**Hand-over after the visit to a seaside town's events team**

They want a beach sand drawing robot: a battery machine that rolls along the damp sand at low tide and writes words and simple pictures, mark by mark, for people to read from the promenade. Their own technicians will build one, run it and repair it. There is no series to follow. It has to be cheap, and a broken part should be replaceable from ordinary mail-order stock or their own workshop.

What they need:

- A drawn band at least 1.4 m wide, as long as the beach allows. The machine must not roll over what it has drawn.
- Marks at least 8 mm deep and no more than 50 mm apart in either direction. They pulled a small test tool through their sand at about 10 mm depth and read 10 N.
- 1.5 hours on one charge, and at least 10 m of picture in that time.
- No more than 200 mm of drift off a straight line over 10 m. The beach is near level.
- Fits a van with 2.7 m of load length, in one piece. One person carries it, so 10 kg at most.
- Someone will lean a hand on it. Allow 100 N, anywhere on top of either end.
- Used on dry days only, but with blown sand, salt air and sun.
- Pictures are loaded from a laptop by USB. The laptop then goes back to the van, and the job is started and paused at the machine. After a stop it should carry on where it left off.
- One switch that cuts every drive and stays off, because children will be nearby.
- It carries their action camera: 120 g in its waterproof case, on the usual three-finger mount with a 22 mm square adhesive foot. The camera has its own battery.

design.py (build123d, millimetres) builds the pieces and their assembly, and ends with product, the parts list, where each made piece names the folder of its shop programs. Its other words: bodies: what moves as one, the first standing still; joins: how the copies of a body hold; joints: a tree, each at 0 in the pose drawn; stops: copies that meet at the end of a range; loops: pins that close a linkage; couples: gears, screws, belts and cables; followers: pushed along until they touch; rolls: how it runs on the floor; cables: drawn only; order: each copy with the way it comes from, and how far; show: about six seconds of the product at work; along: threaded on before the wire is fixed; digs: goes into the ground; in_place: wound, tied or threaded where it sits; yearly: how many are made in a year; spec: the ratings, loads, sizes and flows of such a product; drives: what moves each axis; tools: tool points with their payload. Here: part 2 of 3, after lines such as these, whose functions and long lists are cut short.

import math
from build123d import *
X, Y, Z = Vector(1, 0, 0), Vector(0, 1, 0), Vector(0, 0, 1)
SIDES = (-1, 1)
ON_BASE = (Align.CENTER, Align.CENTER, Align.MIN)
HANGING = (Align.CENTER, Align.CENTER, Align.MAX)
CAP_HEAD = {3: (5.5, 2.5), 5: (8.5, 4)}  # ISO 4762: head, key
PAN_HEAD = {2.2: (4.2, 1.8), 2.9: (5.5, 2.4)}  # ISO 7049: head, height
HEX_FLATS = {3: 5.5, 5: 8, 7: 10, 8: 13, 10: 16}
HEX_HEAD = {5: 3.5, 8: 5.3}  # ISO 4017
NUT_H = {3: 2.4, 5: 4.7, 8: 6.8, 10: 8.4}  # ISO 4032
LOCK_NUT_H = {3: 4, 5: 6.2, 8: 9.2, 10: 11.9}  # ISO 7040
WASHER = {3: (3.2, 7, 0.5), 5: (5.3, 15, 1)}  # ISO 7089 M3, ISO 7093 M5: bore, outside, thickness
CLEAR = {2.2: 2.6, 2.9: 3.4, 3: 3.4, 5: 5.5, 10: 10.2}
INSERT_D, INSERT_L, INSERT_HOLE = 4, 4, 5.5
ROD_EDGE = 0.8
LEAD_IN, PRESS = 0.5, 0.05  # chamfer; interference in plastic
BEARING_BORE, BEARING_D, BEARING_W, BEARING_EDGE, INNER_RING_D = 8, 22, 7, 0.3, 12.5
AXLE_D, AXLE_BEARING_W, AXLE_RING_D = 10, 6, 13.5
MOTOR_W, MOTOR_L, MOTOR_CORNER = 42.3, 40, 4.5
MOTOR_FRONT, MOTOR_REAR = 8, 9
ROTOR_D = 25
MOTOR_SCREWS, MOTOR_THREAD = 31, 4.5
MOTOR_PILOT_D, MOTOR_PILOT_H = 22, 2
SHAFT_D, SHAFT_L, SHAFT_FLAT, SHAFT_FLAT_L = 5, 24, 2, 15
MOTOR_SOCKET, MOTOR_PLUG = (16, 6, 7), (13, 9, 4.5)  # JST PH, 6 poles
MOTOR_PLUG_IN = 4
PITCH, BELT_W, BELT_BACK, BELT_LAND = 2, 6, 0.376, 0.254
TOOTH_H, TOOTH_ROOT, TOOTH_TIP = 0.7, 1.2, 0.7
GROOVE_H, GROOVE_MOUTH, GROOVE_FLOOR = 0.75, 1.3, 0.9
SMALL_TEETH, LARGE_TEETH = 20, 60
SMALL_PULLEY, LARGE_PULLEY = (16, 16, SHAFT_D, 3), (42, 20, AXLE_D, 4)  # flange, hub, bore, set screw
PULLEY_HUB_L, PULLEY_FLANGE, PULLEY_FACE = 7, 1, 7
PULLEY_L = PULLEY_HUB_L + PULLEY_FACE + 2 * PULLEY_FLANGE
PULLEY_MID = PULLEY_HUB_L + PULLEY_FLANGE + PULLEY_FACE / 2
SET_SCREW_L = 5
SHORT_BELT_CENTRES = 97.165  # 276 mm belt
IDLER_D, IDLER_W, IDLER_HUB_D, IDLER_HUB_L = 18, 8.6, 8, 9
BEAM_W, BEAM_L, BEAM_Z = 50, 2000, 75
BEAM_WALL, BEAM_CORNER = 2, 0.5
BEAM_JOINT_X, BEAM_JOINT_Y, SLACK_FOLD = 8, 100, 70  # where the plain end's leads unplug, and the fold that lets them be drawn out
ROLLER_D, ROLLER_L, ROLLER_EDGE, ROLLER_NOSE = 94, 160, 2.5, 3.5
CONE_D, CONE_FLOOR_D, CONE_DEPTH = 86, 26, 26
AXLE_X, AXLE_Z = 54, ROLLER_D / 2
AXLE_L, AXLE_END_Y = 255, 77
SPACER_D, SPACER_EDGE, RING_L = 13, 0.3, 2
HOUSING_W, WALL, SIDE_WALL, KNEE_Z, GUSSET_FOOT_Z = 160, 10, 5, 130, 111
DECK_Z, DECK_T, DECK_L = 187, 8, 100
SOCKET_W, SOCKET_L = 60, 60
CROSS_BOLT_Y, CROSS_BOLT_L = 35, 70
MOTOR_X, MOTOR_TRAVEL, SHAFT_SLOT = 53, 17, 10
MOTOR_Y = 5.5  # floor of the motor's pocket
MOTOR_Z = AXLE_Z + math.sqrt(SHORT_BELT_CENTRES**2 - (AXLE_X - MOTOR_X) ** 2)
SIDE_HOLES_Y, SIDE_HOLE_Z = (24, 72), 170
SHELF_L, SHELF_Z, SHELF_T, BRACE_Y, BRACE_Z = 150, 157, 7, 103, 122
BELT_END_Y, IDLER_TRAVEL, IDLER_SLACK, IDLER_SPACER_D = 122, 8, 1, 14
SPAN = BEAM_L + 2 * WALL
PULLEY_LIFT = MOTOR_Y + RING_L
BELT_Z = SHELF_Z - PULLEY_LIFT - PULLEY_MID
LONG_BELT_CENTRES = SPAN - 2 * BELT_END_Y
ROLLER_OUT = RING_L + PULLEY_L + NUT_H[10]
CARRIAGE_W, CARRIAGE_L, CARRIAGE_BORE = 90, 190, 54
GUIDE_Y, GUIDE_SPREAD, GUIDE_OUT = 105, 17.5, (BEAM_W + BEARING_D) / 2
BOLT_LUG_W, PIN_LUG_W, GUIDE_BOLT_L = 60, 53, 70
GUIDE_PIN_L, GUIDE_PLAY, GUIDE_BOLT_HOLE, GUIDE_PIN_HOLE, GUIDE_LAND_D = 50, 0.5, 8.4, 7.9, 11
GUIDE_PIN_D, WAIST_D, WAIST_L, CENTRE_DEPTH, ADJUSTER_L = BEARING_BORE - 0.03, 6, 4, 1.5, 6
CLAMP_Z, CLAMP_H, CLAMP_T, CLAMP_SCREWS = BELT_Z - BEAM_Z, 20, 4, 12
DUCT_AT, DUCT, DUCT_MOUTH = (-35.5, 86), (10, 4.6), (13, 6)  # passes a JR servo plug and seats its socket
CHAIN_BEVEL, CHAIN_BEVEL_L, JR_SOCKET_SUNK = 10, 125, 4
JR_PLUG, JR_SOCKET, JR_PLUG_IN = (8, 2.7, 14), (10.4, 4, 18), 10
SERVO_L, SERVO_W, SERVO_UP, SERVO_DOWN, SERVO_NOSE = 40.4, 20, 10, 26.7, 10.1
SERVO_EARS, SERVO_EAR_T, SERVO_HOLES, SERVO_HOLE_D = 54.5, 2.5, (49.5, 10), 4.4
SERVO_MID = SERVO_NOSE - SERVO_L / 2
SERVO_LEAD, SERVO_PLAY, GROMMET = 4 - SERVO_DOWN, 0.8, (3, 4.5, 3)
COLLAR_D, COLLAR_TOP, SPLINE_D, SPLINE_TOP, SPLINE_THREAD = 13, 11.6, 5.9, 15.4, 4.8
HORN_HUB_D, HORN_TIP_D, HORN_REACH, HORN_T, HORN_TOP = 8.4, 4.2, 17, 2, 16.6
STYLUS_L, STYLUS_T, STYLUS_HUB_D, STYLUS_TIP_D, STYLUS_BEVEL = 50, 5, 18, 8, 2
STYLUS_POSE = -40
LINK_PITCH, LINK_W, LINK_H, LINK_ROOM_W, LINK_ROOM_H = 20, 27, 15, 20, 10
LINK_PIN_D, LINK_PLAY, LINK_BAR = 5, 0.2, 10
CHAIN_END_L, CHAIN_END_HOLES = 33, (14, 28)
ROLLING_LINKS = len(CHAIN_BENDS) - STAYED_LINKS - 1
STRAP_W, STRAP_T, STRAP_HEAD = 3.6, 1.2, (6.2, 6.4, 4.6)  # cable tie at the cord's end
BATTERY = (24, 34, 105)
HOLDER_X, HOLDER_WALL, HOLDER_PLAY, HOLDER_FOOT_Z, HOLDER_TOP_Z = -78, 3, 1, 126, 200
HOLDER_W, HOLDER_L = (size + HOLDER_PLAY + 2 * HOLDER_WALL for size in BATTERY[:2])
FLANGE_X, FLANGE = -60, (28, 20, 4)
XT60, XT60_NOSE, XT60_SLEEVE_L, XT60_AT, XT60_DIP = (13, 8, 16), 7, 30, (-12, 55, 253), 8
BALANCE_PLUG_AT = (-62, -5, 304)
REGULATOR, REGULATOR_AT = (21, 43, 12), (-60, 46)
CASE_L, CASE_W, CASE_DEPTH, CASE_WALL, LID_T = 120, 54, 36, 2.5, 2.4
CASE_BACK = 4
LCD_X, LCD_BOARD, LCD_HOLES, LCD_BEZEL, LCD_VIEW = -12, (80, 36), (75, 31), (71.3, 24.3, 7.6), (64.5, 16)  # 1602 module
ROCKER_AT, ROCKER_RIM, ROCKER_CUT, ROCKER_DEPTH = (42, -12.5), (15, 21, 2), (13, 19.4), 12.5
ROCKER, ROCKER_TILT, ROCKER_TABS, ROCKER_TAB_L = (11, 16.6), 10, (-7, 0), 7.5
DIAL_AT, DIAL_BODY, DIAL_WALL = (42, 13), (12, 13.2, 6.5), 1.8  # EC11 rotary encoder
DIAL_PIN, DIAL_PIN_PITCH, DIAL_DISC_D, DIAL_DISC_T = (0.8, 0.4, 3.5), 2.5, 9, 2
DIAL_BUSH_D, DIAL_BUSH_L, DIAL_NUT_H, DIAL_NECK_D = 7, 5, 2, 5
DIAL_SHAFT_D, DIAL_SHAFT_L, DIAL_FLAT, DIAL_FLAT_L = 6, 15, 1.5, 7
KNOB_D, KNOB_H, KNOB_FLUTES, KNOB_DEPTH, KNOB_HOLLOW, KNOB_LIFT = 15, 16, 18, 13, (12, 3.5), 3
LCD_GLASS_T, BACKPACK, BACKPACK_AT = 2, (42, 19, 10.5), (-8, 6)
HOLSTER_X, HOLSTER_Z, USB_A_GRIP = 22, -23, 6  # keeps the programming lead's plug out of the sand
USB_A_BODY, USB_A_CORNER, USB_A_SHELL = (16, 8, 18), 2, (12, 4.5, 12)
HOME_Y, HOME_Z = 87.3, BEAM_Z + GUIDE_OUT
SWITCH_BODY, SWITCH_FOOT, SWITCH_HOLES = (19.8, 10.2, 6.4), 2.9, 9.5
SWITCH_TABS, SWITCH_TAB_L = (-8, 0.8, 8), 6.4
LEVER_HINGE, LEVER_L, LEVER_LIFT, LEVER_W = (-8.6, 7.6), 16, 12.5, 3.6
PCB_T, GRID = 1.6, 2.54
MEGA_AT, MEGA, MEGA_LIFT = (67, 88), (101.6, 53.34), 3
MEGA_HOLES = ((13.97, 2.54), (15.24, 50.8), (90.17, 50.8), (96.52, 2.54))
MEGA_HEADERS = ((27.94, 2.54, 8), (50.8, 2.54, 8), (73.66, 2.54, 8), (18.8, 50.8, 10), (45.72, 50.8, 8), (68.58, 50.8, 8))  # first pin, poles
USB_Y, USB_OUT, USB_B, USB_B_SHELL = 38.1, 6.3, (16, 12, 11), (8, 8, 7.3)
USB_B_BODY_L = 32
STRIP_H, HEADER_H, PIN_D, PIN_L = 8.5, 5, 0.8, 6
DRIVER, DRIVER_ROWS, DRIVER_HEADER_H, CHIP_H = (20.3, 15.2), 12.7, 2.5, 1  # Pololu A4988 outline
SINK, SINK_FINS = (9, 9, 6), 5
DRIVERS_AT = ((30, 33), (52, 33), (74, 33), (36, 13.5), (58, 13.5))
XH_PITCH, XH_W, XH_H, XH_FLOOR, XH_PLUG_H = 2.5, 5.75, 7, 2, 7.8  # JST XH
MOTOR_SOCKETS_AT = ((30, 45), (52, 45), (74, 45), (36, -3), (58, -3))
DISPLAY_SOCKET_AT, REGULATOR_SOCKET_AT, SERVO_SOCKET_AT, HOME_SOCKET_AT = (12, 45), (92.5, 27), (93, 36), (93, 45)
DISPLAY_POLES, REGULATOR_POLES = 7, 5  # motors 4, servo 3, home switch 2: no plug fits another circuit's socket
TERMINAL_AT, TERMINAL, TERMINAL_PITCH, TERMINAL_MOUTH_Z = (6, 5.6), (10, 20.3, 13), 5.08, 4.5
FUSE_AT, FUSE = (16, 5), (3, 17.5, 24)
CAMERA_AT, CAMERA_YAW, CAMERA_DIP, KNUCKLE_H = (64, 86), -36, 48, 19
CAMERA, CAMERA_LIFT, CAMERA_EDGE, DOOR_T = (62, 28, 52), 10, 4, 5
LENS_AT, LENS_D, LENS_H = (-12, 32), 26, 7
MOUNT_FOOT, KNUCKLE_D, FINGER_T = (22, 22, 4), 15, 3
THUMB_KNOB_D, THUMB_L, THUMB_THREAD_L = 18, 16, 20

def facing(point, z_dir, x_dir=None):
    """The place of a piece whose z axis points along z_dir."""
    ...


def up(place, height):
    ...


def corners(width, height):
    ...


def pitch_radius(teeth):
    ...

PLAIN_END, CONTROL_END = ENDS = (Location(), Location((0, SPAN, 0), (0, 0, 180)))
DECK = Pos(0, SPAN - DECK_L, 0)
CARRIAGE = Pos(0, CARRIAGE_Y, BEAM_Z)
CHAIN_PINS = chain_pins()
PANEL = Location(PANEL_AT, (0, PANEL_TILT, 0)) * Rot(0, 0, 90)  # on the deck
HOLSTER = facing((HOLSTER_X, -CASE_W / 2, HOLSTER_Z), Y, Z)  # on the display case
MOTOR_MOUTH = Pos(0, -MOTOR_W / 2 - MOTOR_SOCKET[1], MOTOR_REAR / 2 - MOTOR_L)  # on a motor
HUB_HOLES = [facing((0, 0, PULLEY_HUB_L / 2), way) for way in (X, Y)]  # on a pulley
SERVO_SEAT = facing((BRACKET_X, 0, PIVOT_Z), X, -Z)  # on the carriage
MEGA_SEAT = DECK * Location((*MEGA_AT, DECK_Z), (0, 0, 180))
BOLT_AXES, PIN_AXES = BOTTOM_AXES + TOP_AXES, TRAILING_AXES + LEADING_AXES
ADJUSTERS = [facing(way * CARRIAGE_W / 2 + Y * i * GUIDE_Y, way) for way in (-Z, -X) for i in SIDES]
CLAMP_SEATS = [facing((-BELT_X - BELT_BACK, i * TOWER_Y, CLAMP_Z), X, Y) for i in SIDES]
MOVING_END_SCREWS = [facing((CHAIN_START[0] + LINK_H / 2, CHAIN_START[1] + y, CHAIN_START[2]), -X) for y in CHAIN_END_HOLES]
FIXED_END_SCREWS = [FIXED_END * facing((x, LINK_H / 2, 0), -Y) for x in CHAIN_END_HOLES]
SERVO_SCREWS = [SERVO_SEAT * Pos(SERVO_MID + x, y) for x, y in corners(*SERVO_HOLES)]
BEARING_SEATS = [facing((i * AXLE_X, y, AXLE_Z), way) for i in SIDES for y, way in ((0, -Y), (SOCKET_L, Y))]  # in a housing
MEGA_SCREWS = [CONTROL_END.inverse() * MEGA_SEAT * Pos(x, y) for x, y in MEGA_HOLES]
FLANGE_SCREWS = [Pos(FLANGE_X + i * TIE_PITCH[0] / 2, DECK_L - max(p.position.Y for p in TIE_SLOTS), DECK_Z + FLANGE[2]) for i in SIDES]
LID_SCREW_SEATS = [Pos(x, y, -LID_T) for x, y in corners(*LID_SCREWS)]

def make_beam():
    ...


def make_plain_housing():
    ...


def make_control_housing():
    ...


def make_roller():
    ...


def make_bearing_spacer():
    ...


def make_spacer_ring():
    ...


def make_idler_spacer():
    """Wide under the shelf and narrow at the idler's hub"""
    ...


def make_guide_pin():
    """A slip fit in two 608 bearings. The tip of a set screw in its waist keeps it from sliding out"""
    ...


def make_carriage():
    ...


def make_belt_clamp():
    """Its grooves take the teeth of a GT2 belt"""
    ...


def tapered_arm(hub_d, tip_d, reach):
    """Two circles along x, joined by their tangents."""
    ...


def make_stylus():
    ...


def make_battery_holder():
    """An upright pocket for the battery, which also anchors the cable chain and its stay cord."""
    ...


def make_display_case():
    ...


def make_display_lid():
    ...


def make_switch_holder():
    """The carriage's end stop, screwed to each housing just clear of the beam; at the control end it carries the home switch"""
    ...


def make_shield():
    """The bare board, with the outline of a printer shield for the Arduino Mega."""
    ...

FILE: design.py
# ---------------------------------------------------------------- fasteners and bearings


def cap_screw(d, length):
    head, key = CAP_HEAD[d]
    with BuildPart() as screw:
        Cylinder(head / 2, d, align=ON_BASE)
        Cylinder(d / 2, length, align=HANGING)
        ends = screw.edges().group_by(Axis.Z)
        chamfer(ends[0] + ends[-1], d / 10)
        with BuildSketch(Plane.XY.offset(d)):
            RegularPolygon(key / 2, 6, major_radius=False)
        extrude(amount=-0.55 * d, mode=Mode.SUBTRACT)
    return screw.part


def set_screw(d, length=SET_SCREW_L):
    with BuildPart() as screw:
        Cylinder(d / 2, length, align=HANGING)
        chamfer(screw.edges().group_by(Axis.Z)[0], d / 6)
        with BuildSketch():
            RegularPolygon(d / 4, 6, major_radius=False)
        extrude(amount=-length / 2, mode=Mode.SUBTRACT)
    return screw.part


def tapping_screw(d, length):
    head, height = PAN_HEAD[d]
    with BuildPart() as screw:
        with BuildSketch(Plane.XZ) as section:
            Polygon((0, -length), (d / 10, -length), (d / 2, 0.8 * d - length), (d / 2, 0), (head / 2, 0), (head / 2, height), (0, height), align=None)
            fillet(section.vertices().group_by(Axis.Y)[-1].sort_by(Axis.X)[-1], height / 2)
        revolve(axis=Axis.Z)
        with BuildSketch(Plane.XY.offset(height)):
            Rectangle(d, d / 4)
            Rectangle(d / 4, d)
        extrude(amount=-height / 2, mode=Mode.SUBTRACT)
    return screw.part


def hexagon(d, height):
    """A nut's or a bolt head's blank, with its corners turned off."""
    flat = HEX_FLATS[d] / 2
    with BuildPart(mode=Mode.PRIVATE) as blank:
        with BuildSketch():
            RegularPolygon(flat, 6, major_radius=False)
        extrude(amount=height)
        with BuildSketch(Plane.XZ):
            Polygon((0, 0), (0.96 * flat, 0), (1.2 * flat, 0.14 * flat), (1.2 * flat, height - 0.14 * flat), (0.96 * flat, height), (0, height), align=None)
        revolve(axis=Axis.Z, mode=Mode.INTERSECT)
    return blank.part


def hex_bolt(d, length):
    with BuildPart() as bolt:
        add(hexagon(d, HEX_HEAD[d]))
        Cylinder(d / 2, length, align=HANGING)
        chamfer(bolt.edges().group_by(Axis.Z)[0], LEAD_IN)
    return bolt.part


def nut(d, locking):
    with BuildPart() as body:
        add(hexagon(d, NUT_H[d]))
        if locking:
            with Locations((0, 0, NUT_H[d])):
                Cone(0.47 * HEX_FLATS[d], 0.4 * HEX_FLATS[d], LOCK_NUT_H[d] - NUT_H[d], align=ON_BASE)
        Cylinder(d / 2, LOCK_NUT_H[d], align=ON_BASE, mode=Mode.SUBTRACT)
    return body.part


def ring(bore, outside, height, align=ON_BASE):
    with BuildPart() as body:
        Cylinder(outside / 2, height, align=align)
        Cylinder(bore / 2, height, align=align, mode=Mode.SUBTRACT)
    return body.part


def make_axle():
    with BuildPart() as rod:
        Cylinder(AXLE_D / 2, AXLE_L, align=HANGING)
        chamfer(rod.edges().filter_by(GeomType.CIRCLE), ROD_EDGE)
    return rod.part


def make_inner_ring(bore=BEARING_BORE, ring_d=INNER_RING_D, width=BEARING_W):
    return ring(bore, ring_d, width)


def make_outer_ring(ring_d=INNER_RING_D, width=BEARING_W):
    with BuildPart() as outer:
        Cylinder(BEARING_D / 2, width, align=ON_BASE)
        chamfer(outer.edges().filter_by(GeomType.CIRCLE), BEARING_EDGE)
        Cylinder(ring_d / 2 + 0.05, width, align=ON_BASE, mode=Mode.SUBTRACT)
        with Locations((0, 0, 0), (0, 0, width)):  # the seals lie below the faces
            Cylinder(BEARING_D / 2 - 1.5, 0.6, mode=Mode.SUBTRACT)
    return outer.part


def make_insert():
    return ring(3, INSERT_D, INSERT_L, HANGING)


# ---------------------------------------------------------------- motors, pulleys and belts


def motor_section(z):
    with BuildSketch(Plane.XY.offset(z), mode=Mode.PRIVATE) as section:
        Rectangle(MOTOR_W, MOTOR_W)
        chamfer(section.vertices(), MOTOR_CORNER)
    return section.sketch


def make_motor_caps():
    with BuildPart() as caps:
        extrude(motor_section(0), amount=-MOTOR_FRONT)
        extrude(motor_section(-MOTOR_L), amount=MOTOR_REAR)
        Cylinder(MOTOR_PILOT_D / 2, MOTOR_PILOT_H, align=ON_BASE)
        Cylinder(SHAFT_D / 2 + 0.05, 2 * MOTOR_L, mode=Mode.SUBTRACT)
        with GridLocations(MOTOR_SCREWS, MOTOR_SCREWS, 2, 2):
            Cylinder(1.5, MOTOR_THREAD, align=HANGING, mode=Mode.SUBTRACT)
        with Locations((0, 0, -MOTOR_L)):  # rear bearing and case screws
            Cylinder(4.5, 2, align=ON_BASE, mode=Mode.SUBTRACT)
            with GridLocations(MOTOR_SCREWS, MOTOR_SCREWS, 2, 2):
                Cylinder(2.8, 1.2, align=ON_BASE, mode=Mode.SUBTRACT)
        with Locations(MOTOR_MOUTH):
            Box(*MOTOR_SOCKET, align=(Align.CENTER, Align.MIN, Align.CENTER))
            Box(MOTOR_PLUG[0] - PRESS, 2 * MOTOR_PLUG_IN, MOTOR_PLUG[2], mode=Mode.SUBTRACT)
    return caps.part


def make_motor_stator():
    with BuildPart() as stator:
        extrude(motor_section(-MOTOR_FRONT), amount=MOTOR_FRONT + MOTOR_REAR - MOTOR_L)
        Cylinder(ROTOR_D / 2 + 0.2, 2 * MOTOR_L, mode=Mode.SUBTRACT)
    return stator.part


def make_motor_rotor():
    with BuildPart() as rotor:
        with Locations((0, 0, SHAFT_L)):
            Cylinder(SHAFT_D / 2, SHAFT_L + MOTOR_L - 2, align=HANGING)
        chamfer(rotor.edges().group_by(Axis.Z)[-1], 0.3)
        with Locations((0, SHAFT_FLAT, SHAFT_L)):
            Box(SHAFT_D, SHAFT_D, SHAFT_FLAT_L, align=(Align.CENTER, Align.MIN, Align.MAX), mode=Mode.SUBTRACT)
        with Locations((0, 0, -MOTOR_FRONT - 0.1)):
            Cylinder(ROTOR_D / 2, MOTOR_L - MOTOR_FRONT - MOTOR_REAR - 0.2, align=HANGING)
    return rotor.part


def make_motor_plug():
    with BuildPart() as plug:
        with Locations((0, MOTOR_PLUG_IN, 0)):
            Box(*MOTOR_PLUG, align=(Align.CENTER, Align.MAX, Align.CENTER))
        with Locations((0, MOTOR_PLUG_IN - MOTOR_PLUG[1] + 0.5, 0)):  # finger grip
            Box(MOTOR_PLUG[0] + 1.6, 1, MOTOR_PLUG[2])
    return plug.part


def toothed_disc(teeth, z):
    tip = pitch_radius(teeth) - BELT_LAND
    with BuildSketch(Plane.XY.offset(z), mode=Mode.PRIVATE) as disc:
        Circle(tip)
        with PolarLocations(tip, teeth):
            Polygon((0, GROOVE_MOUTH / 2), (-GROOVE_H, GROOVE_FLOOR / 2), (-GROOVE_H, -GROOVE_FLOOR / 2), (0, -GROOVE_MOUTH / 2), (GROOVE_H, 0), align=None, mode=Mode.SUBTRACT)
    return disc.sketch


def pulley(teeth, flange_d, hub_d, bore, screw):
    with BuildPart() as wheel:
        Cylinder(hub_d / 2, PULLEY_HUB_L, align=ON_BASE)
        with Locations((0, 0, PULLEY_HUB_L), (0, 0, PULLEY_L - PULLEY_FLANGE)):
            Cylinder(flange_d / 2, PULLEY_FLANGE, align=ON_BASE)
        extrude(toothed_disc(teeth, PULLEY_HUB_L + PULLEY_FLANGE), amount=PULLEY_FACE)
        Cylinder(bore / 2, PULLEY_L, align=ON_BASE, mode=Mode.SUBTRACT)
        with Locations(*HUB_HOLES):
            Cylinder(screw / 2, hub_d, align=ON_BASE, mode=Mode.SUBTRACT)
    return wheel.part


def make_motor_pulley():
    return pulley(SMALL_TEETH, *SMALL_PULLEY)


def make_axle_pulley():
    return pulley(LARGE_TEETH, *LARGE_PULLEY)


def belt_layout(teeth, centres):
    """A belt from a motor pulley at the origin to a pulley on +x: both radii, the slope of the runs and their length."""
    r1, r2 = pitch_radius(SMALL_TEETH), pitch_radius(teeth)
    slope = math.asin((r2 - r1) / centres)
    return r1, r2, slope, centres * math.cos(slope)


def belt_phases(teeth, centres):
    """The angle of each pulley at which its grooves take the belt's teeth."""
    _, r2, slope, run = belt_layout(teeth, centres)
    return 90 + math.degrees(slope), 90 + math.degrees(slope + run % PITCH / r2)


def timing_belt(teeth, centres, plain_runs=False):
    r1, r2, slope, run = belt_layout(teeth, centres)
    top, wrap = math.pi / 2 + slope, r2 * (math.pi + 2 * slope)
    count = round((2 * run + wrap + r1 * (math.pi - 2 * slope)) / PITCH)

    def point(s, out):
        """s along the pitch line, clockwise from where it leaves the motor pulley, and out from it."""
        if s <= run:
            x, r, angle, on = 0, r1, top, s
        elif s <= run + wrap:
            x, r, angle, on = centres, r2, top - (s - run) / r2, 0
        elif s <= 2 * run + wrap:
            x, r, angle, on = centres, r2, -top, s - run - wrap
        else:
            x, r, angle, on = 0, r1, -top - (s - 2 * run - wrap) / r1, 0
        return x + (r + out) * math.cos(angle) + on * math.sin(angle), (r + out) * math.sin(angle) - on * math.cos(angle)

    tooth = ((-TOOTH_ROOT / 2, 0), (-TOOTH_TIP / 2, TOOTH_H), (TOOTH_TIP / 2, TOOTH_H), (TOOTH_ROOT / 2, 0))
    # the long belt's teeth are drawn only near the pulleys
    drawn = [k for k in range(count) if not plain_runs or abs(point(k * PITCH, 0)[0] - centres / 2) > centres / 2 - 4 * PITCH]
    inside = Wire.make_polygon([point((k * PITCH + s) % (count * PITCH), -BELT_LAND - depth) for k in drawn for s, depth in tooth])
    a, b, c, d = (point(s, BELT_BACK) for s in (0, run, run + wrap, 2 * run + wrap))
    with BuildLine() as back:
        Line(a, b)
        ThreePointArc(b, (centres + r2 + BELT_BACK, 0), c)
        Line(c, d)
        ThreePointArc(d, (-r1 - BELT_BACK, 0), a)
    with BuildPart() as belt:
        with BuildSketch(Plane.XY.offset(-BELT_W / 2)):
            add(Face(back.wire(), [inside]))
        extrude(amount=BELT_W, dir=Z, clean=False)
    return belt.part


def make_short_belt():
    return timing_belt(LARGE_TEETH, SHORT_BELT_CENTRES)


def make_long_belt():
    """An open belt with an end in each of the carriage's clamps, drawn as a closed loop"""
    return timing_belt(SMALL_TEETH, LONG_BELT_CENTRES, plain_runs=True)


def make_idler_wheel():
    with BuildPart() as wheel:
        Cylinder(IDLER_D / 2, IDLER_W)
        Cylinder(IDLER_D / 2, PULLEY_FACE, mode=Mode.SUBTRACT)
        extrude(toothed_disc(SMALL_TEETH, -PULLEY_FACE / 2), amount=PULLEY_FACE)
        Cylinder(IDLER_HUB_D / 2 + 0.05, IDLER_W, mode=Mode.SUBTRACT)
    return wheel.part


def make_idler_hub():
    return ring(5, IDLER_HUB_D, IDLER_HUB_L, Align.CENTER)


def make_servo_case():
    with BuildPart() as case:
        with BuildSketch(Plane.XY.offset(-SERVO_DOWN)):
            with Locations((SERVO_MID, 0)):
                RectangleRounded(SERVO_L, SERVO_W, 1)
        extrude(amount=SERVO_DOWN + SERVO_UP)
        with BuildSketch():
            with Locations((SERVO_MID, 0)):
                RectangleRounded(SERVO_EARS, SERVO_W, 1.5)
                with GridLocations(*SERVO_HOLES, 2, 2):
                    Circle(SERVO_HOLE_D / 2, mode=Mode.SUBTRACT)
        extrude(amount=SERVO_EAR_T)
        with Locations((SERVO_NOSE, 0, SERVO_LEAD)):
            Box(*GROMMET, align=(Align.MIN, Align.CENTER, Align.CENTER))
        with Locations((0, 0, COLLAR_TOP)):
            Cylinder(COLLAR_D / 2, COLLAR_TOP, align=HANGING)
            with Locations((-8, 0)):
                Cylinder(5, COLLAR_TOP, align=HANGING)
            Cylinder(SPLINE_D / 2 + 0.1, 2, align=HANGING, mode=Mode.SUBTRACT)
    return case.part


def make_servo_output():
    """25-tooth spline, drawn plain"""
    with BuildPart() as output:
        with Locations((0, 0, SPLINE_TOP)):
            Cylinder(SPLINE_D / 2, SPLINE_TOP - COLLAR_TOP + 2, align=HANGING)
            Cylinder(1.5, SPLINE_THREAD, align=HANGING, mode=Mode.SUBTRACT)
    return output.part


def make_servo_horn():
    with BuildPart() as horn:
        extrude(Pos(0, 0, HORN_TOP) * tapered_arm(HORN_HUB_D, HORN_TIP_D, HORN_REACH), amount=-HORN_T)
        with Locations((0, 0, HORN_TOP - HORN_T)):
            Cylinder(HORN_HUB_D / 2 - 0.1, HORN_TOP - HORN_T - COLLAR_TOP - 0.5, align=HANGING)
        Cylinder(SPLINE_D / 2, SPLINE_TOP, align=ON_BASE, mode=Mode.SUBTRACT)
        Cylinder(1.6, HORN_TOP, align=ON_BASE, mode=Mode.SUBTRACT)
    return horn.part


def make_servo_lead_plug():
    with BuildPart() as plug:
        Box(*JR_PLUG, align=HANGING)
    return plug.part


def make_extension_socket():
    with BuildPart() as socket:
        with Locations((0, 0, -JR_PLUG_IN)):
            Box(*JR_SOCKET, align=ON_BASE)
        Box(JR_PLUG[0] - PRESS, *JR_PLUG[1:], align=HANGING, mode=Mode.SUBTRACT)
    return socket.part


# ---------------------------------------------------------------- cable chain


def chain_piece(start, end, pins=None, eyes=None, holes=()):
    """Two cheeks from start to end along x, with pins or eyes at the places given. A link has two bars across them, an end has a foot with holes."""
    cheek = (LINK_W - LINK_ROOM_W) / 2
    leaf, bar, clear = (cheek - LINK_PLAY) / 2, (LINK_H - LINK_ROOM_H) / 2, LINK_H / 2 + LINK_PLAY
    first, last = start + clear * (pins is not None), end - clear * (eyes is not None)
    with BuildPart() as piece:
        with Locations(((first + last) / 2, 0, LINK_ROOM_W / 2)):
            Box(last - first, LINK_H, cheek, align=ON_BASE)
        for x, root, z in ((pins, first, LINK_ROOM_W / 2), (eyes, last, LINK_W / 2 - leaf)):
            if x is not None:
                with BuildSketch(Plane.XY.offset(z)):
                    with Locations((x, 0)):
                        Circle(LINK_H / 2)
                    with Locations(((x + root) / 2, 0)):
                        Rectangle(clear, LINK_H)
                    # the square corner at the back butts on the next link when the two are in line
                    with Locations((x, LINK_H / 2)):
                        Rectangle(2 * clear, 2 * bar, align=(Align.CENTER, Align.MAX))
                extrude(amount=leaf)
        if pins is not None:
            with Locations((pins, 0, LINK_ROOM_W / 2)):
                Cylinder(LINK_PIN_D / 2, cheek, align=ON_BASE)
        if eyes is not None:
            with Locations((eyes, 0, 0)):
                Cylinder((LINK_PIN_D + LINK_PLAY) / 2, LINK_W, mode=Mode.SUBTRACT)
        mirror(about=Plane.XY)
        if holes:
            with Locations(((first + last) / 2, (LINK_H - bar) / 2, 0)):
                Box(last - first, bar, LINK_ROOM_W)
            with Locations(*[facing((x, 0, 0), Y) for x in holes]):
                Cylinder(CLEAR[2.9] / 2, LINK_H, mode=Mode.SUBTRACT)
        else:
            with Locations(*[(last - LINK_BAR / 2, i * (LINK_H - bar) / 2, 0) for i in SIDES]):
                Box(LINK_BAR, bar, LINK_ROOM_W)
    return piece.part


def make_chain_link():
    return chain_piece(0, LINK_PITCH, pins=0, eyes=LINK_PITCH)


def make_chain_moving_end():
    return chain_piece(-CHAIN_END_L, 0, eyes=0, holes=[-x for x in CHAIN_END_HOLES])


def make_chain_fixed_end():
    return chain_piece(0, CHAIN_END_L, pins=0, holes=CHAIN_END_HOLES)


def make_cord_tie():
    """A cable tie drawn round a link, with its head at the top of the link's back."""
    with BuildPart() as tie:
        with BuildSketch(Plane.YZ):
            RectangleRounded(LINK_H + 2 * STRAP_T, LINK_W + 2 * STRAP_T, STRAP_T)
            Rectangle(LINK_H, LINK_W, mode=Mode.SUBTRACT)
        extrude(amount=STRAP_W / 2, both=True)
        with Locations((0, LINK_H / 2 + STRAP_T, LINK_W / 2 + STRAP_T / 2)):
            Box(*STRAP_HEAD, align=ON_BASE)
    return tie.part


# ---------------------------------------------------------------- electrics


def header_pins():
    return [(x + k * GRID, y) for x, y, poles in MEGA_HEADERS for k in range(poles)]


def header_strips():
    with BuildSketch(mode=Mode.PRIVATE) as strips:
        for x, y, poles in MEGA_HEADERS:
            with Locations((x + (poles - 1) * GRID / 2, y)):
                Rectangle(poles * GRID, GRID)
    return strips.sketch


def make_controller_board():
    with BuildPart() as board:
        with BuildSketch():
            Rectangle(*MEGA, align=Align.MIN)
            with Locations(*MEGA_HOLES):
                Circle(1.6, mode=Mode.SUBTRACT)
        extrude(amount=PCB_T)
    return board.part


def make_controller_parts():
    with BuildPart() as parts:
        extrude(header_strips(), amount=STRIP_H)
        with BuildSketch(Plane.XY.offset(STRIP_H)):
            with Locations(*header_pins()):
                Circle((PIN_D - PRESS) / 2)
        extrude(amount=-PIN_L - 0.5, mode=Mode.SUBTRACT)
        with Locations((95.25, 29.21)):  # double header
            Box(2 * GRID, 18 * GRID, STRIP_H, align=ON_BASE)
        with Locations((4.8, 7.6)):  # barrel jack
            Box(13.2, 9, 11, align=ON_BASE)
        with Locations(facing((-1.8, 7.6, 6.5), X)):
            Cylinder(3.1, 9, align=ON_BASE, mode=Mode.SUBTRACT)
        with Locations((52, 27)):  # ATmega2560
            Box(14, 14, 1.2, align=ON_BASE)
    return parts.part


def make_controller_usb_socket():
    with BuildPart() as socket:
        Box(*USB_B, align=(Align.MIN, Align.CENTER, Align.CENTER))
        Box(*USB_B_SHELL, align=(Align.MIN, Align.CENTER, Align.CENTER), mode=Mode.SUBTRACT)
    return socket.part


def make_usb_b_plug():
    with BuildPart() as plug:
        with BuildSketch(Plane.YZ.offset(-2)):
            RectangleRounded(15, 12, 2.5)
        extrude(amount=-20)
        with Locations(facing((-USB_B_BODY_L, 0, 0), X)):
            Cone(3, 4.5, 10, align=ON_BASE)
        with Locations((USB_B_SHELL[0], 0, 0)):
            Box(USB_B_SHELL[0] + 2, USB_B_SHELL[1] + PRESS, USB_B_SHELL[2], align=(Align.MAX, Align.CENTER, Align.CENTER))
    return plug.part


def make_usb_a_plug():
    with BuildPart() as plug:
        with BuildSketch():
            RectangleRounded(*USB_A_BODY[:2], USB_A_CORNER)
        extrude(amount=USB_A_BODY[2])
        with Locations((0, 0, USB_A_BODY[2])):
            Box(*USB_A_SHELL, align=ON_BASE)
    return plug.part


def make_board_spacer():
    return ring(2.7, 5, MEGA_LIFT)


def make_shield_headers():
    with BuildPart() as headers:
        extrude(header_strips(), amount=HEADER_H)
        with Locations(*header_pins()):
            Cylinder(PIN_D / 2, PIN_L, align=HANGING)
    return headers.part


def make_driver_socket():
    with BuildPart() as strip:
        Box(8 * GRID, GRID, STRIP_H, align=ON_BASE)
        with Locations((0, 0, STRIP_H)):
            with GridLocations(GRID, 0, 8, 1):
                Cylinder((PIN_D - PRESS) / 2, PIN_L + 0.5, align=HANGING, mode=Mode.SUBTRACT)
    return strip.part


def make_stepper_driver():
    with BuildPart() as driver:
        with GridLocations(0, DRIVER_ROWS, 1, 2):
            Box(DRIVER[0], DRIVER[1] - DRIVER_ROWS, DRIVER_HEADER_H, align=ON_BASE)
        with GridLocations(GRID, DRIVER_ROWS, 8, 2):
            Cylinder(PIN_D / 2, PIN_L, align=HANGING)
        with Locations((0, 0, DRIVER_HEADER_H)):
            Box(*DRIVER, PCB_T, align=ON_BASE)
            Box(5, 5, PCB_T + CHIP_H, align=ON_BASE)
            with Locations((7.8, 0)):  # current trimmer
                Cylinder(1.6, PCB_T + 1.5, align=ON_BASE)
    return driver.part


def make_heat_sink():
    with BuildPart() as sink:
        Box(*SINK[:2], 1.5, align=ON_BASE)
        with GridLocations(0, (SINK[1] - 0.8) / (SINK_FINS - 1), 1, SINK_FINS):
            Box(SINK[0], 0.8, SINK[2], align=ON_BASE)
    return sink.part


def xh_outline(poles, over=0):
    """A JST XH plug seen from above, with the two ribs that key it."""
    with BuildSketch(Plane.XY.offset(XH_FLOOR), mode=Mode.PRIVATE) as outline:
        Rectangle(poles * XH_PITCH + 0.7 + over, XH_W - 1.7)
        with Locations((0, -XH_W / 4)):
            with GridLocations((poles - 1) * XH_PITCH, 0, 2, 1):
                Rectangle(1, XH_W / 2)
    return outline.sketch


def xh_socket(poles):
    with BuildPart() as socket:
        Box(poles * XH_PITCH + 2.4, XH_W, XH_H, align=ON_BASE)
        extrude(xh_outline(poles), amount=XH_H, mode=Mode.SUBTRACT)
    return socket.part


def xh_plug(poles):
    with BuildPart() as plug:
        extrude(xh_outline(poles, PRESS), amount=XH_PLUG_H)
    return plug.part


def make_terminal_block():
    with BuildPart() as block:
        Box(*TERMINAL, align=ON_BASE)
        chamfer(block.edges().filter_by(Axis.Y).group_by(Axis.Z)[-1], 2)
        with GridLocations(0, TERMINAL_PITCH, 1, 4):
            with Locations(facing((0, 0, TERMINAL_MOUTH_Z), -X), Pos(0, 0, TERMINAL[2] - 2)):
                Cylinder(1.8, TERMINAL[0], align=ON_BASE, mode=Mode.SUBTRACT)
    return block.part


def make_fuse():
    with BuildPart() as fuse:
        with BuildSketch(Plane.YZ):
            RectangleRounded(*FUSE[1:], 2, align=(Align.CENTER, Align.MIN))
        extrude(amount=FUSE[0] / 2, both=True)
    return fuse.part


def wrapped_block(size, radius):
    with BuildPart() as block:
        Box(*size, align=ON_BASE)
        fillet(block.edges(), radius)
    return block.part


def make_battery():
    return wrapped_block(BATTERY, 3)


def make_regulator():
    return wrapped_block(REGULATOR, 3)


def xt60_outline(inset):
    """XT60: two cut corners key it."""
    with BuildSketch(Plane.YZ, mode=Mode.PRIVATE) as outline:
        Rectangle(XT60[1] - 2 * inset, XT60[2] - 2 * inset)
        chamfer(outline.vertices().group_by(Axis.Y)[-1], 2)
    return outline.sketch


def make_battery_plug():
    with BuildPart() as plug:
        extrude(xt60_outline(0), amount=-XT60[0])
        extrude(xt60_outline(1), amount=XT60_NOSE)
    return plug.part


def make_power_plug():
    """The other half, under heat-shrink sleeve."""
    with BuildPart() as plug:
        extrude(xt60_outline(0), amount=XT60_SLEEVE_L)
        extrude(xt60_outline(1 + PRESS / 2), amount=XT60_NOSE, mode=Mode.SUBTRACT)
        chamfer(plug.edges().group_by(Axis.X)[-1], 1.5)
    return plug.part


def make_display_board():
    with BuildPart() as display:
        Box(*LCD_BOARD, PCB_T, align=HANGING)
        with GridLocations(*LCD_HOLES, 2, 2):
            Cylinder(1.25, PCB_T, align=HANGING, mode=Mode.SUBTRACT)
        Box(*LCD_BEZEL, align=ON_BASE)
        with Locations((0, 0, LCD_BEZEL[2])):
            Box(*LCD_VIEW, LCD_GLASS_T, align=HANGING, mode=Mode.SUBTRACT)
        with Locations(BACKPACK_AT):
            Box(*BACKPACK, align=HANGING)
    return display.part


def make_display_glass():
    with BuildPart() as glass:
        Box(*LCD_VIEW, LCD_GLASS_T, align=HANGING)
    return glass.part


def make_power_switch():
    with BuildPart() as housing:
        Box(*ROCKER_RIM, align=ON_BASE)
        Box(ROCKER_CUT[0] - 0.2, ROCKER_CUT[1] - 0.2, ROCKER_DEPTH, align=HANGING)
        with BuildSketch(Plane.YZ):  # snap wedges
            end = ROCKER_CUT[1] / 2 - 0.1
            Polygon((end, -LID_T), (end, -8), (end + 0.6, -LID_T), align=None)
            mirror(about=Plane.YZ)
        extrude(amount=3, both=True)
        with Locations((0, 0, -4)):
            Box(ROCKER[0] + 0.2, ROCKER[1] + 0.4, ROCKER_DEPTH, align=ON_BASE, mode=Mode.SUBTRACT)
        with Locations(facing((0, 0, ROCKER_RIM[2] / 2), X)):
            Cylinder(0.65, ROCKER[0] + 1.2, mode=Mode.SUBTRACT)
        with Locations(*[(0, y, -ROCKER_DEPTH) for y in ROCKER_TABS]):
            Box(4.8, 0.8, ROCKER_TAB_L, align=HANGING)
    return housing.part


def make_power_rocker():
    with BuildPart() as rocker:
        with BuildSketch(Plane.YZ):
            r = ROCKER[1] / 2
            Circle(r)
            Polygon((0, 1.3), (-r, 2.8), (-r, -2), (r, -2), (r, 2.8), align=None, mode=Mode.INTERSECT)
        extrude(amount=ROCKER[0] / 2, both=True)
        Cylinder(0.6, ROCKER[0] + 1.1, rotation=(0, 90, 0))
    return rocker.part


def make_menu_encoder():
    with BuildPart() as body:
        Box(*DIAL_BODY, align=HANGING)
        chamfer(body.edges().filter_by(Axis.Z), 0.8)
        Cylinder(DIAL_BUSH_D / 2, DIAL_BUSH_L, align=ON_BASE)
        with Locations((0, 0, -DIAL_BODY[2] / 2)):
            Cylinder(DIAL_DISC_D / 2 + 0.1, DIAL_DISC_T + 0.2, mode=Mode.SUBTRACT)
            Cylinder(DIAL_NECK_D / 2 + 0.05, DIAL_SHAFT_L, align=ON_BASE, mode=Mode.SUBTRACT)
        # three pins for the encoder and two for its switch
        with Locations(*[(k * DIAL_PIN_PITCH, i * (DIAL_BODY[1] - DIAL_PIN[1]) / 2, -DIAL_BODY[2]) for i, row in zip(SIDES, ((-1, 0, 1), SIDES)) for k in row]):
            Box(*DIAL_PIN, align=HANGING)
    return body.part


def make_encoder_shaft():
    with BuildPart() as shaft:
        with Locations((0, 0, -DIAL_BODY[2] / 2)):
            Cylinder(DIAL_DISC_D / 2, DIAL_DISC_T)
            Cylinder(DIAL_NECK_D / 2, DIAL_BODY[2] + DIAL_BUSH_L, align=ON_BASE)
        with Locations((0, 0, DIAL_SHAFT_L)):
            Cylinder(DIAL_SHAFT_D / 2, DIAL_SHAFT_L - DIAL_BUSH_L - 0.6, align=HANGING)
        chamfer(shaft.edges().group_by(Axis.Z)[-1], LEAD_IN)
        with Locations((0, DIAL_FLAT, DIAL_SHAFT_L)):
            Box(DIAL_SHAFT_D, DIAL_SHAFT_D, DIAL_FLAT_L, align=(Align.CENTER, Align.MIN, Align.MAX), mode=Mode.SUBTRACT)
    return shaft.part


def make_encoder_nut():
    with BuildPart() as body:
        add(hexagon(DIAL_BUSH_D, DIAL_NUT_H))
        Cylinder(DIAL_BUSH_D / 2, DIAL_NUT_H, align=ON_BASE, mode=Mode.SUBTRACT)
    return body.part


def make_menu_knob():
    with BuildPart() as knob:
        Cylinder(KNOB_D / 2, KNOB_H, align=ON_BASE)
        chamfer(knob.edges().group_by(Axis.Z)[-1], 1)
        with PolarLocations(KNOB_D / 2 + 0.3, KNOB_FLUTES):
            Cylinder(0.8, KNOB_H, align=ON_BASE, mode=Mode.SUBTRACT)
        Cylinder(KNOB_HOLLOW[0] / 2, KNOB_HOLLOW[1], align=ON_BASE, mode=Mode.SUBTRACT)
        Cylinder((DIAL_SHAFT_D - PRESS) / 2, KNOB_DEPTH, align=ON_BASE, mode=Mode.SUBTRACT)
        with Locations((0, DIAL_FLAT, DIAL_SHAFT_L - DIAL_FLAT_L - KNOB_LIFT)):
            Box(DIAL_SHAFT_D, DIAL_SHAFT_D / 2, KNOB_H / 2, align=(Align.CENTER, Align.MIN, Align.MIN))
    return knob.part


def make_home_switch():
    with BuildPart() as case:
        with Locations((0, SWITCH_BODY[1] / 2 - SWITCH_FOOT)):
            Box(*SWITCH_BODY)
        with GridLocations(SWITCH_HOLES, 0, 2, 1):
            Cylinder(1.2, SWITCH_BODY[2], mode=Mode.SUBTRACT)
        with Locations(LEVER_HINGE):
            Cylinder(0.65, LEVER_W + 0.2, mode=Mode.SUBTRACT)
        with Locations(*[(x, -SWITCH_FOOT - SWITCH_TAB_L / 2) for x in SWITCH_TABS]):
            Box(0.5, SWITCH_TAB_L, 3.2)
    return case.part

def make_home_lever():
    with BuildPart() as lever:
        Cylinder(0.6, LEVER_W)
        Box(LEVER_L, 0.3, LEVER_W, align=(Align.MIN, Align.CENTER, Align.CENTER))
    return lever.part


# ---------------------------------------------------------------- action camera: about its knuckle, whose axis is x


def finger(x, reach):
    """One finger of a GoPro knuckle, reaching up or down from the axis."""
    with BuildSketch(Plane.YZ.offset(x - FINGER_T / 2), mode=Mode.PRIVATE) as outline:
        Circle(KNUCKLE_D / 2)
        with Locations((0, reach / 2)):
            Rectangle(KNUCKLE_D, abs(reach))
    return outline.sketch


def make_camera():
    width, depth, height = CAMERA
    middle = CAMERA_LIFT + height / 2
    with BuildPart() as camera:
        with Locations((0, 0, middle)):
            Box(width - 2, depth, height - 2)
        fillet(camera.edges(), CAMERA_EDGE)
        # back door with its sunk window
        back = Plane(origin=(0, -depth / 2, middle), x_dir=X, z_dir=Y)
        with BuildSketch(back):
            RectangleRounded(width, height, CAMERA_EDGE)
        extrude(amount=DOOR_T)
        chamfer(camera.faces().sort_by(Axis.Y)[0].outer_wire().edges(), 1.5)
        with BuildSketch(back):
            RectangleRounded(width - 14, height - 16, 2)
        extrude(amount=0.6, mode=Mode.SUBTRACT)
        # latch, shutter and side buttons, lens
        with Locations((-6, -3, middle + height / 2 - 1)):
            Box(32, 18, 3, align=ON_BASE)
        with Locations((20, 2, middle + height / 2 - 1), facing((1 - width / 2, 2, middle - 6), -X)):
            Cylinder(4.5, 3, align=ON_BASE)
        with Locations(facing((LENS_AT[0], depth / 2, CAMERA_LIFT + LENS_AT[1]), Y)):
            Cylinder(LENS_D / 2, LENS_H, align=ON_BASE)
            with Locations((0, 0, LENS_H)):
                Cylinder(LENS_D / 2 - 3, 1.5, align=HANGING, mode=Mode.SUBTRACT)
        for i in SIDES:
            extrude(finger(i * FINGER_T, CAMERA_LIFT + 1), amount=FINGER_T)
        Cylinder(CLEAR[5] / 2, width, rotation=(0, 90, 0), mode=Mode.SUBTRACT)
    return camera.part


def make_camera_mount():
    with BuildPart() as mount:
        with BuildSketch(Plane.XY.offset(-KNUCKLE_H)):
            RectangleRounded(*MOUNT_FOOT[:2], 5)
        extrude(amount=MOUNT_FOOT[2])
        for i in (-2, 0, 2):
            extrude(finger(i * FINGER_T, MOUNT_FOOT[2] - KNUCKLE_H), amount=FINGER_T)
        Cylinder(CLEAR[5] / 2, 5 * FINGER_T, rotation=(0, 90, 0), mode=Mode.SUBTRACT)
        with Locations(facing((-2.5 * FINGER_T, 0, 0), -X)):  # boss with the captive nut
            Cylinder(6, NUT_H[5], align=ON_BASE)
            Cylinder(2.5, NUT_H[5], align=ON_BASE, mode=Mode.SUBTRACT)
    return mount.part


def make_thumb_screw():
    with BuildPart() as screw:
        Cylinder(2.5, THUMB_THREAD_L, align=HANGING)
        Cylinder(5.5, THUMB_L, align=ON_BASE)
        with BuildSketch(Plane.XY.offset(THUMB_L)):
            Circle(THUMB_KNOB_D / 2)
            with PolarLocations(THUMB_KNOB_D / 2 + 2, 4):
                Circle(4.5, mode=Mode.SUBTRACT)
        extrude(amount=-THUMB_L / 2)
    return screw.part


# ---------------------------------------------------------------- places

# The four roller drives: plain end first. z of each place points outward along the axle.
AXLES = [end * facing((i * AXLE_X, 0, AXLE_Z), -Y, X) for end in ENDS for i in SIDES]
ROLLER_MOTORS = [end * facing((i * MOTOR_X, MOTOR_Y, MOTOR_Z), -Y, X) for end in ENDS for i in SIDES]
SHORT_BELTS = [end * facing((i * MOTOR_X, -RING_L - PULLEY_MID, MOTOR_Z), -Y, (i * (AXLE_X - MOTOR_X), 0, AXLE_Z - MOTOR_Z)) for end in ENDS for i in SIDES]
CARRIAGE_MOTOR = CONTROL_END * facing((0, BELT_END_Y, SHELF_Z), -Z, -X)
LONG_BELT = facing((0, SPAN - BELT_END_Y, BELT_Z), Z, -Y)
MOTORS = [*ROLLER_MOTORS, CARRIAGE_MOTOR]
MOTOR_PHASE, AXLE_PHASE = belt_phases(LARGE_TEETH, SHORT_BELT_CENTRES)
MOTOR_PULLEYS = [*[up(belt, -PULLEY_MID) * Rot(0, 0, MOTOR_PHASE) for belt in SHORT_BELTS], up(CARRIAGE_MOTOR, PULLEY_LIFT)]
AXLE_PULLEYS = [belt * Location((SHORT_BELT_CENTRES, 0, -PULLEY_MID), (0, 0, AXLE_PHASE)) for belt in SHORT_BELTS]
MOTOR_SET_SCREWS = [p * up(hole, tip + SET_SCREW_L) for p in MOTOR_PULLEYS for hole, tip in zip(HUB_HOLES, (SHAFT_D / 2, SHAFT_FLAT))]
AXLE_SET_SCREWS = [p * up(hole, AXLE_D / 2 + SET_SCREW_L) for p in AXLE_PULLEYS for hole in HUB_HOLES]
MOTOR_WASHERS = [motor * Pos(x, y, MOTOR_Y) for motor in ROLLER_MOTORS for x, y in corners(MOTOR_SCREWS, MOTOR_SCREWS)]
AXLE_BEARINGS = [end * up(seat, -AXLE_BEARING_W) for end in ENDS for seat in BEARING_SEATS]
CROSS_BOLTS = [facing((0, y, BEAM_Z), X) for y in (CROSS_BOLT_Y, SPAN - CROSS_BOLT_Y)]
FLIP = Rot(180, 0, 0)
IDLER = Pos(0, BELT_END_Y, BELT_Z)
BEAM_JOINTS = [facing((i * BEAM_JOINT_X, BEAM_JOINT_Y, BEAM_Z - BEAM_W / 2 + BEAM_WALL + XH_W / 2), -Y, -X) for i in SIDES]

GUIDE_BEARINGS = [CARRIAGE * up(axis, i * GUIDE_SPREAD - BEARING_W / 2) for axis in BOLT_AXES + PIN_AXES for i in SIDES]
CLAMP_INSERTS = [CARRIAGE * seat * Pos(0, i * CLAMP_SCREWS / 2) for seat in CLAMP_SEATS for i in SIDES]
GUIDE_INSERTS = [CARRIAGE * seat for seat in ADJUSTERS]
GUIDE_SET_SCREWS = [up(p, ADJUSTER_L + GUIDE_OUT + (d - CARRIAGE_W) / 2) for p, d in zip(GUIDE_INSERTS, (BEARING_BORE, BEARING_BORE, WAIST_D, WAIST_D))]
LEAD_JOINT = CARRIAGE * Pos(*DUCT_AT, CARRIAGE_W / 2 - JR_SOCKET_SUNK - JR_SOCKET[2] + JR_PLUG_IN)
SERVO = CARRIAGE * SERVO_SEAT
HORN = SERVO * Rot(0, 0, STYLUS_POSE)
CORD_TIE = CHAIN_PINS[ROLLING_LINKS + 1] * Pos(LINK_PITCH / 2, 0, 0)
CHAIN_SCREWS = [up(screw, (LINK_H - LINK_ROOM_H) / 2) for screw in [CARRIAGE * s for s in MOVING_END_SCREWS] + [DECK * s for s in FIXED_END_SCREWS]]

CONTROLLER = up(MEGA_SEAT, MEGA_LIFT)
USB_SOCKET = CONTROLLER * Pos(-USB_OUT, USB_Y, PCB_T + USB_B[2] / 2)
SHIELD = up(CONTROLLER, PCB_T + STRIP_H + HEADER_H)
SHIELD_TOP = up(SHIELD, PCB_T)
DRIVERS = [SHIELD_TOP * Pos(x, y, STRIP_H) for x, y in DRIVERS_AT]
SOCKETS = [SHIELD_TOP * Pos(x, y) for x, y in MOTOR_SOCKETS_AT]
DISPLAY_SOCKET, REGULATOR_SOCKET = SHIELD_TOP * Pos(*DISPLAY_SOCKET_AT), SHIELD_TOP * Pos(*REGULATOR_SOCKET_AT)
SERVO_SOCKET, HOME_SOCKET = SHIELD_TOP * Pos(*SERVO_SOCKET_AT), SHIELD_TOP * Pos(*HOME_SOCKET_AT)
TERMINAL_BLOCK = SHIELD_TOP * Pos(*TERMINAL_AT)
BATTERY_SEAT = DECK * Pos(HOLDER_X, -HOLDER_L / 2, HOLDER_FOOT_Z + HOLDER_WALL)
POWER_PLUG = DECK * Location(XT60_AT, (0, XT60_DIP, 0))
BALANCE_PLUG = DECK * Location(BALANCE_PLUG_AT, (0, 20, 90))
REGULATOR_SEAT = DECK * Pos(*REGULATOR_AT, DECK_Z)
LID = DECK * PANEL
DISPLAY = LID * Pos(LCD_X, 0, -LCD_BEZEL[2])
POWER_SWITCH = LID * Pos(*ROCKER_AT)
DIAL = LID * Pos(*DIAL_AT, -DIAL_WALL)
PARKED_PLUG = LID * up(HOLSTER, -USB_A_GRIP)
CASE_INSERTS = [facing((HOUSING_W / 2, SPAN - y, SIDE_HOLE_Z), X) for y in SIDE_HOLES_Y]
STOP_SEAT = Pos(0, SOCKET_L, BEAM_Z + BEAM_W / 2)  # in a housing
HOME_SWITCH = CONTROL_END * Pos(0, HOME_Y, HOME_Z)
KNUCKLE = Location((*CAMERA_AT, DECK_Z + KNUCKLE_H), (0, 0, CAMERA_YAW))

if __name__ == "__main__":
    roller, axle, spacer, spacer_ring = make_roller(), make_axle(), make_bearing_spacer(), make_spacer_ring()
    inner_ring, outer_ring, guide_pin, insert = make_inner_ring(), make_outer_ring(), make_guide_pin(), make_insert()
    axle_inner, axle_outer = make_inner_ring(AXLE_D, AXLE_RING_D, AXLE_BEARING_W), make_outer_ring(AXLE_RING_D, AXLE_BEARING_W)
    caps, stator, rotor, motor_plug = make_motor_caps(), make_motor_stator(), make_motor_rotor(), make_motor_plug()
    motor_pulley, set_screw_m3 = make_motor_pulley(), set_screw(SMALL_PULLEY[3])
    axle_pulley, set_screw_m4 = make_axle_pulley(), set_screw(LARGE_PULLEY[3])
    short_belt, belt_clamp, chain_link = make_short_belt(), make_belt_clamp(), make_chain_link()
    driver, driver_socket, heat_sink, board_spacer = make_stepper_driver(), make_driver_socket(), make_heat_sink(), make_board_spacer()
    socket_4, plug_4, switch_holder = xh_socket(4), xh_plug(4), make_switch_holder()
    nut_m10, lock_nut_m10, lock_nut_m8, lock_nut_m5, lock_nut_m3 = nut(10, False), nut(10, True), nut(8, True), nut(5, True), nut(3, True)
    washer_m3, washer_m5, adjuster = ring(*WASHER[3]), ring(*WASHER[5]), set_screw(3, ADJUSTER_L)
    m3x8, m3x10, m3x20 = cap_screw(3, 8), cap_screw(3, 10), cap_screw(3, 20)
    guide_bolt, cross_bolt = hex_bolt(8, GUIDE_BOLT_L), hex_bolt(5, CROSS_BOLT_L)
    tapping, board_screw, display_screw, switch_screw = tapping_screw(2.9, 9.5), tapping_screw(2.2, 9.5), tapping_screw(2.2, 6.5), tapping_screw(2.2, 13)

    assembly = Compound(children=[
        Location((0, SPAN / 2, BEAM_Z)) * make_beam(),  # Beam-1
        PLAIN_END * make_plain_housing(),  # Plain housing-1
        CONTROL_END * make_control_housing(),  # Control housing-1
        *[up(p * turn, SOCKET_W / 2) * washer_m5 for p in CROSS_BOLTS for turn in (Location(), FLIP)],  # Large washer
        *[up(p, SOCKET_W / 2 + WASHER[5][2]) * cross_bolt for p in CROSS_BOLTS],  # Cross bolt
        *[up(p * FLIP, SOCKET_W / 2 + WASHER[5][2]) * lock_nut_m5 for p in CROSS_BOLTS],  # Cross nut
        *[p * socket_4 for p in BEAM_JOINTS],  # Inline socket
        *[p * plug_4 for p in BEAM_JOINTS],  # Inline plug

        *[p * axle_inner for p in AXLE_BEARINGS],  # Axle bearing inner
        *[p * axle_outer for p in AXLE_BEARINGS],  # Axle bearing outer
        *[up(p, AXLE_BEARING_W - SOCKET_L) * spacer for p in AXLES],  # Bearing spacer
        *[up(p, AXLE_L - AXLE_END_Y) * axle for p in AXLES],  # Axle
        *[up(p, z) * spacer_ring for p in AXLES for z in (0, -SOCKET_L - RING_L)],  # Spacer ring
        *[up(p * FLIP, SOCKET_L + RING_L) * lock_nut_m10 for p in AXLES],  # Axle nut
        *[p * axle_pulley for p in AXLE_PULLEYS],  # Axle pulley
        *[p * set_screw_m4 for p in AXLE_SET_SCREWS],  # Axle set screw
        *[up(p, RING_L + PULLEY_L) * nut_m10 for p in AXLES],  # Jam nut
        *[up(p, ROLLER_OUT) * nut_m10 for p in AXLES],  # Drive nut
        *[up(p, ROLLER_OUT) * roller for p in AXLES],  # Roller
        *[up(p, ROLLER_OUT + ROLLER_L - CONE_DEPTH) * lock_nut_m10 for p in AXLES],  # Roller nut

        *[p * caps for p in MOTORS],  # Motor caps
        *[p * stator for p in MOTORS],  # Motor stator
        *[up(p, -PULLEY_LIFT) * rotor for p in MOTOR_PULLEYS],  # Motor rotor
        *[p * MOTOR_MOUTH * motor_plug for p in MOTORS],  # Motor plug
        *[p * motor_pulley for p in MOTOR_PULLEYS],  # Motor pulley
        *[p * set_screw_m3 for p in MOTOR_SET_SCREWS],  # Motor set screw
        *[p * washer_m3 for p in MOTOR_WASHERS],  # Motor washer
        *[up(p, WASHER[3][2]) * m3x10 for p in MOTOR_WASHERS],  # Motor screw
        *[CARRIAGE_MOTOR * Pos(x, y, SHELF_T - 3) * m3x8 for x, y in corners(MOTOR_SCREWS, MOTOR_SCREWS)],  # Shelf screw
        *[p * short_belt for p in SHORT_BELTS],  # Short belt
        LONG_BELT * make_long_belt(),  # Long belt-1
        IDLER * make_idler_wheel(),  # Idler wheel-1
        IDLER * make_idler_hub(),  # Idler hub-1
        facing((0, BELT_END_Y, SHELF_Z - SHELF_T), -Z) * make_idler_spacer(),  # Idler spacer-1
        Location((0, BELT_END_Y, SHELF_Z)) * washer_m5,  # Large washer-5
        Location((0, BELT_END_Y, SHELF_Z + WASHER[5][2])) * cap_screw(5, 35),  # Idler bolt-1
        up(IDLER * FLIP, IDLER_HUB_L / 2) * lock_nut_m5,  # Idler nut-1

        CARRIAGE * make_carriage(),  # Carriage-1
        *[p * inner_ring for p in GUIDE_BEARINGS],  # Guide bearing inner
        *[p * outer_ring for p in GUIDE_BEARINGS],  # Guide bearing outer
        *[CARRIAGE * up(p, -GUIDE_PIN_L / 2) * guide_pin for p in PIN_AXES],  # Guide pin
        *[CARRIAGE * up(p, BOLT_LUG_W / 2) * guide_bolt for p in BOLT_AXES],  # Guide bolt
        *[CARRIAGE * up(p * FLIP, BOLT_LUG_W / 2) * lock_nut_m8 for p in BOLT_AXES],  # Guide nut
        *[CARRIAGE * p * belt_clamp for p in CLAMP_SEATS],  # Belt clamp
        *[p * insert for p in CLAMP_INSERTS + GUIDE_INSERTS + CASE_INSERTS],  # Insert
        *[p * adjuster for p in GUIDE_SET_SCREWS],  # Guide set screw
        *[up(p, CLAMP_T) * m3x8 for p in CLAMP_INSERTS],  # Clamp screw
        SERVO * make_servo_case(),  # Servo case-1
        HORN * make_servo_output(),  # Servo output-1
        HORN * make_servo_horn(),  # Servo horn-1
        *[CARRIAGE * up(p, SERVO_EAR_T) * washer_m3 for p in SERVO_SCREWS],  # Servo washer
        *[CARRIAGE * up(p, SERVO_EAR_T + WASHER[3][2]) * tapping for p in SERVO_SCREWS],  # Servo screw
        LEAD_JOINT * make_servo_lead_plug(),  # Servo lead plug-1
        LEAD_JOINT * make_extension_socket(),  # Extension socket-1
        up(HORN, HORN_TOP - HORN_T) * make_stylus(),  # Stylus-1
        up(HORN, HORN_TOP - HORN_T + STYLUS_T) * m3x8,  # Horn screw-1

        CHAIN_PINS[0] * make_chain_moving_end(),  # Chain moving end-1
        *[p * chain_link for p in CHAIN_PINS[:-1]],  # Chain link
        CHAIN_PINS[-1] * make_chain_fixed_end(),  # Chain fixed end-1
        *[p * tapping for p in CHAIN_SCREWS],  # Chain screw
        CORD_TIE * make_cord_tie(),  # Cord tie-1

        DECK * make_battery_holder(),  # Battery holder-1
        *[DECK * p * m3x20 for p in FLANGE_SCREWS],  # Holder screw
        *[DECK * up(p * FLIP, FLANGE[2] + DECK_T) * washer_m3 for p in FLANGE_SCREWS],  # Holder washer
        *[DECK * up(p * FLIP, FLANGE[2] + DECK_T + WASHER[3][2]) * lock_nut_m3 for p in FLANGE_SCREWS],  # Holder nut
        BATTERY_SEAT * make_battery(),  # Battery-1
        POWER_PLUG * make_battery_plug(),  # Battery plug-1
        POWER_PLUG * make_power_plug(),  # Power plug-1
        BALANCE_PLUG * plug_4,  # Balance plug-1
        REGULATOR_SEAT * make_regulator(),  # Regulator-1

        *[CONTROL_END * p * board_spacer for p in MEGA_SCREWS],  # Board spacer
        CONTROLLER * make_controller_board(),  # Controller board-1
        up(CONTROLLER, PCB_T) * make_controller_parts(),  # Controller parts-1
        USB_SOCKET * make_controller_usb_socket(),  # Controller USB socket-1
        *[CONTROL_END * up(p, MEGA_LIFT + PCB_T) * board_screw for p in MEGA_SCREWS],  # Board screw
        USB_SOCKET * make_usb_b_plug(),  # USB B plug-1
        PARKED_PLUG * make_usb_a_plug(),  # USB A plug-1
        SHIELD * make_shield(),  # Shield-1
        up(SHIELD, -HEADER_H) * make_shield_headers(),  # Shield headers-1
        *[p * Pos(0, i * DRIVER_ROWS / 2, -STRIP_H) * driver_socket for p in DRIVERS for i in SIDES],  # Driver socket
        *[p * driver for p in DRIVERS],  # Stepper driver
        *[up(p, DRIVER_HEADER_H + PCB_T + CHIP_H) * heat_sink for p in DRIVERS],  # Heat sink
        *[p * socket_4 for p in SOCKETS],  # Lead socket
        *[p * plug_4 for p in SOCKETS],  # Lead plug
        DISPLAY_SOCKET * xh_socket(DISPLAY_POLES),  # Display socket-1
        DISPLAY_SOCKET * xh_plug(DISPLAY_POLES),  # Display plug-1
        REGULATOR_SOCKET * xh_socket(REGULATOR_POLES),  # Regulator socket-1
        REGULATOR_SOCKET * xh_plug(REGULATOR_POLES),  # Regulator plug-1
        SERVO_SOCKET * xh_socket(3),  # Servo socket-1
        SERVO_SOCKET * xh_plug(3),  # Servo plug-1
        HOME_SOCKET * xh_socket(2),  # Home socket-1
        HOME_SOCKET * xh_plug(2),  # Home plug-1
        TERMINAL_BLOCK * make_terminal_block(),  # Terminal block-1
        SHIELD_TOP * Pos(*FUSE_AT) * make_fuse(),  # Fuse-1

        LID * make_display_case(),  # Display case-1
        *[up(p, CASE_BACK) * m3x8 for p in CASE_INSERTS],  # Case screw
        LID * make_display_lid(),  # Display lid-1
        *[LID * up(p, LID_T) * tapping for p in LID_SCREW_SEATS],  # Lid screw
        DISPLAY * make_display_board(),  # Display board-1
        up(DISPLAY, LCD_BEZEL[2]) * make_display_glass(),  # Display glass-1
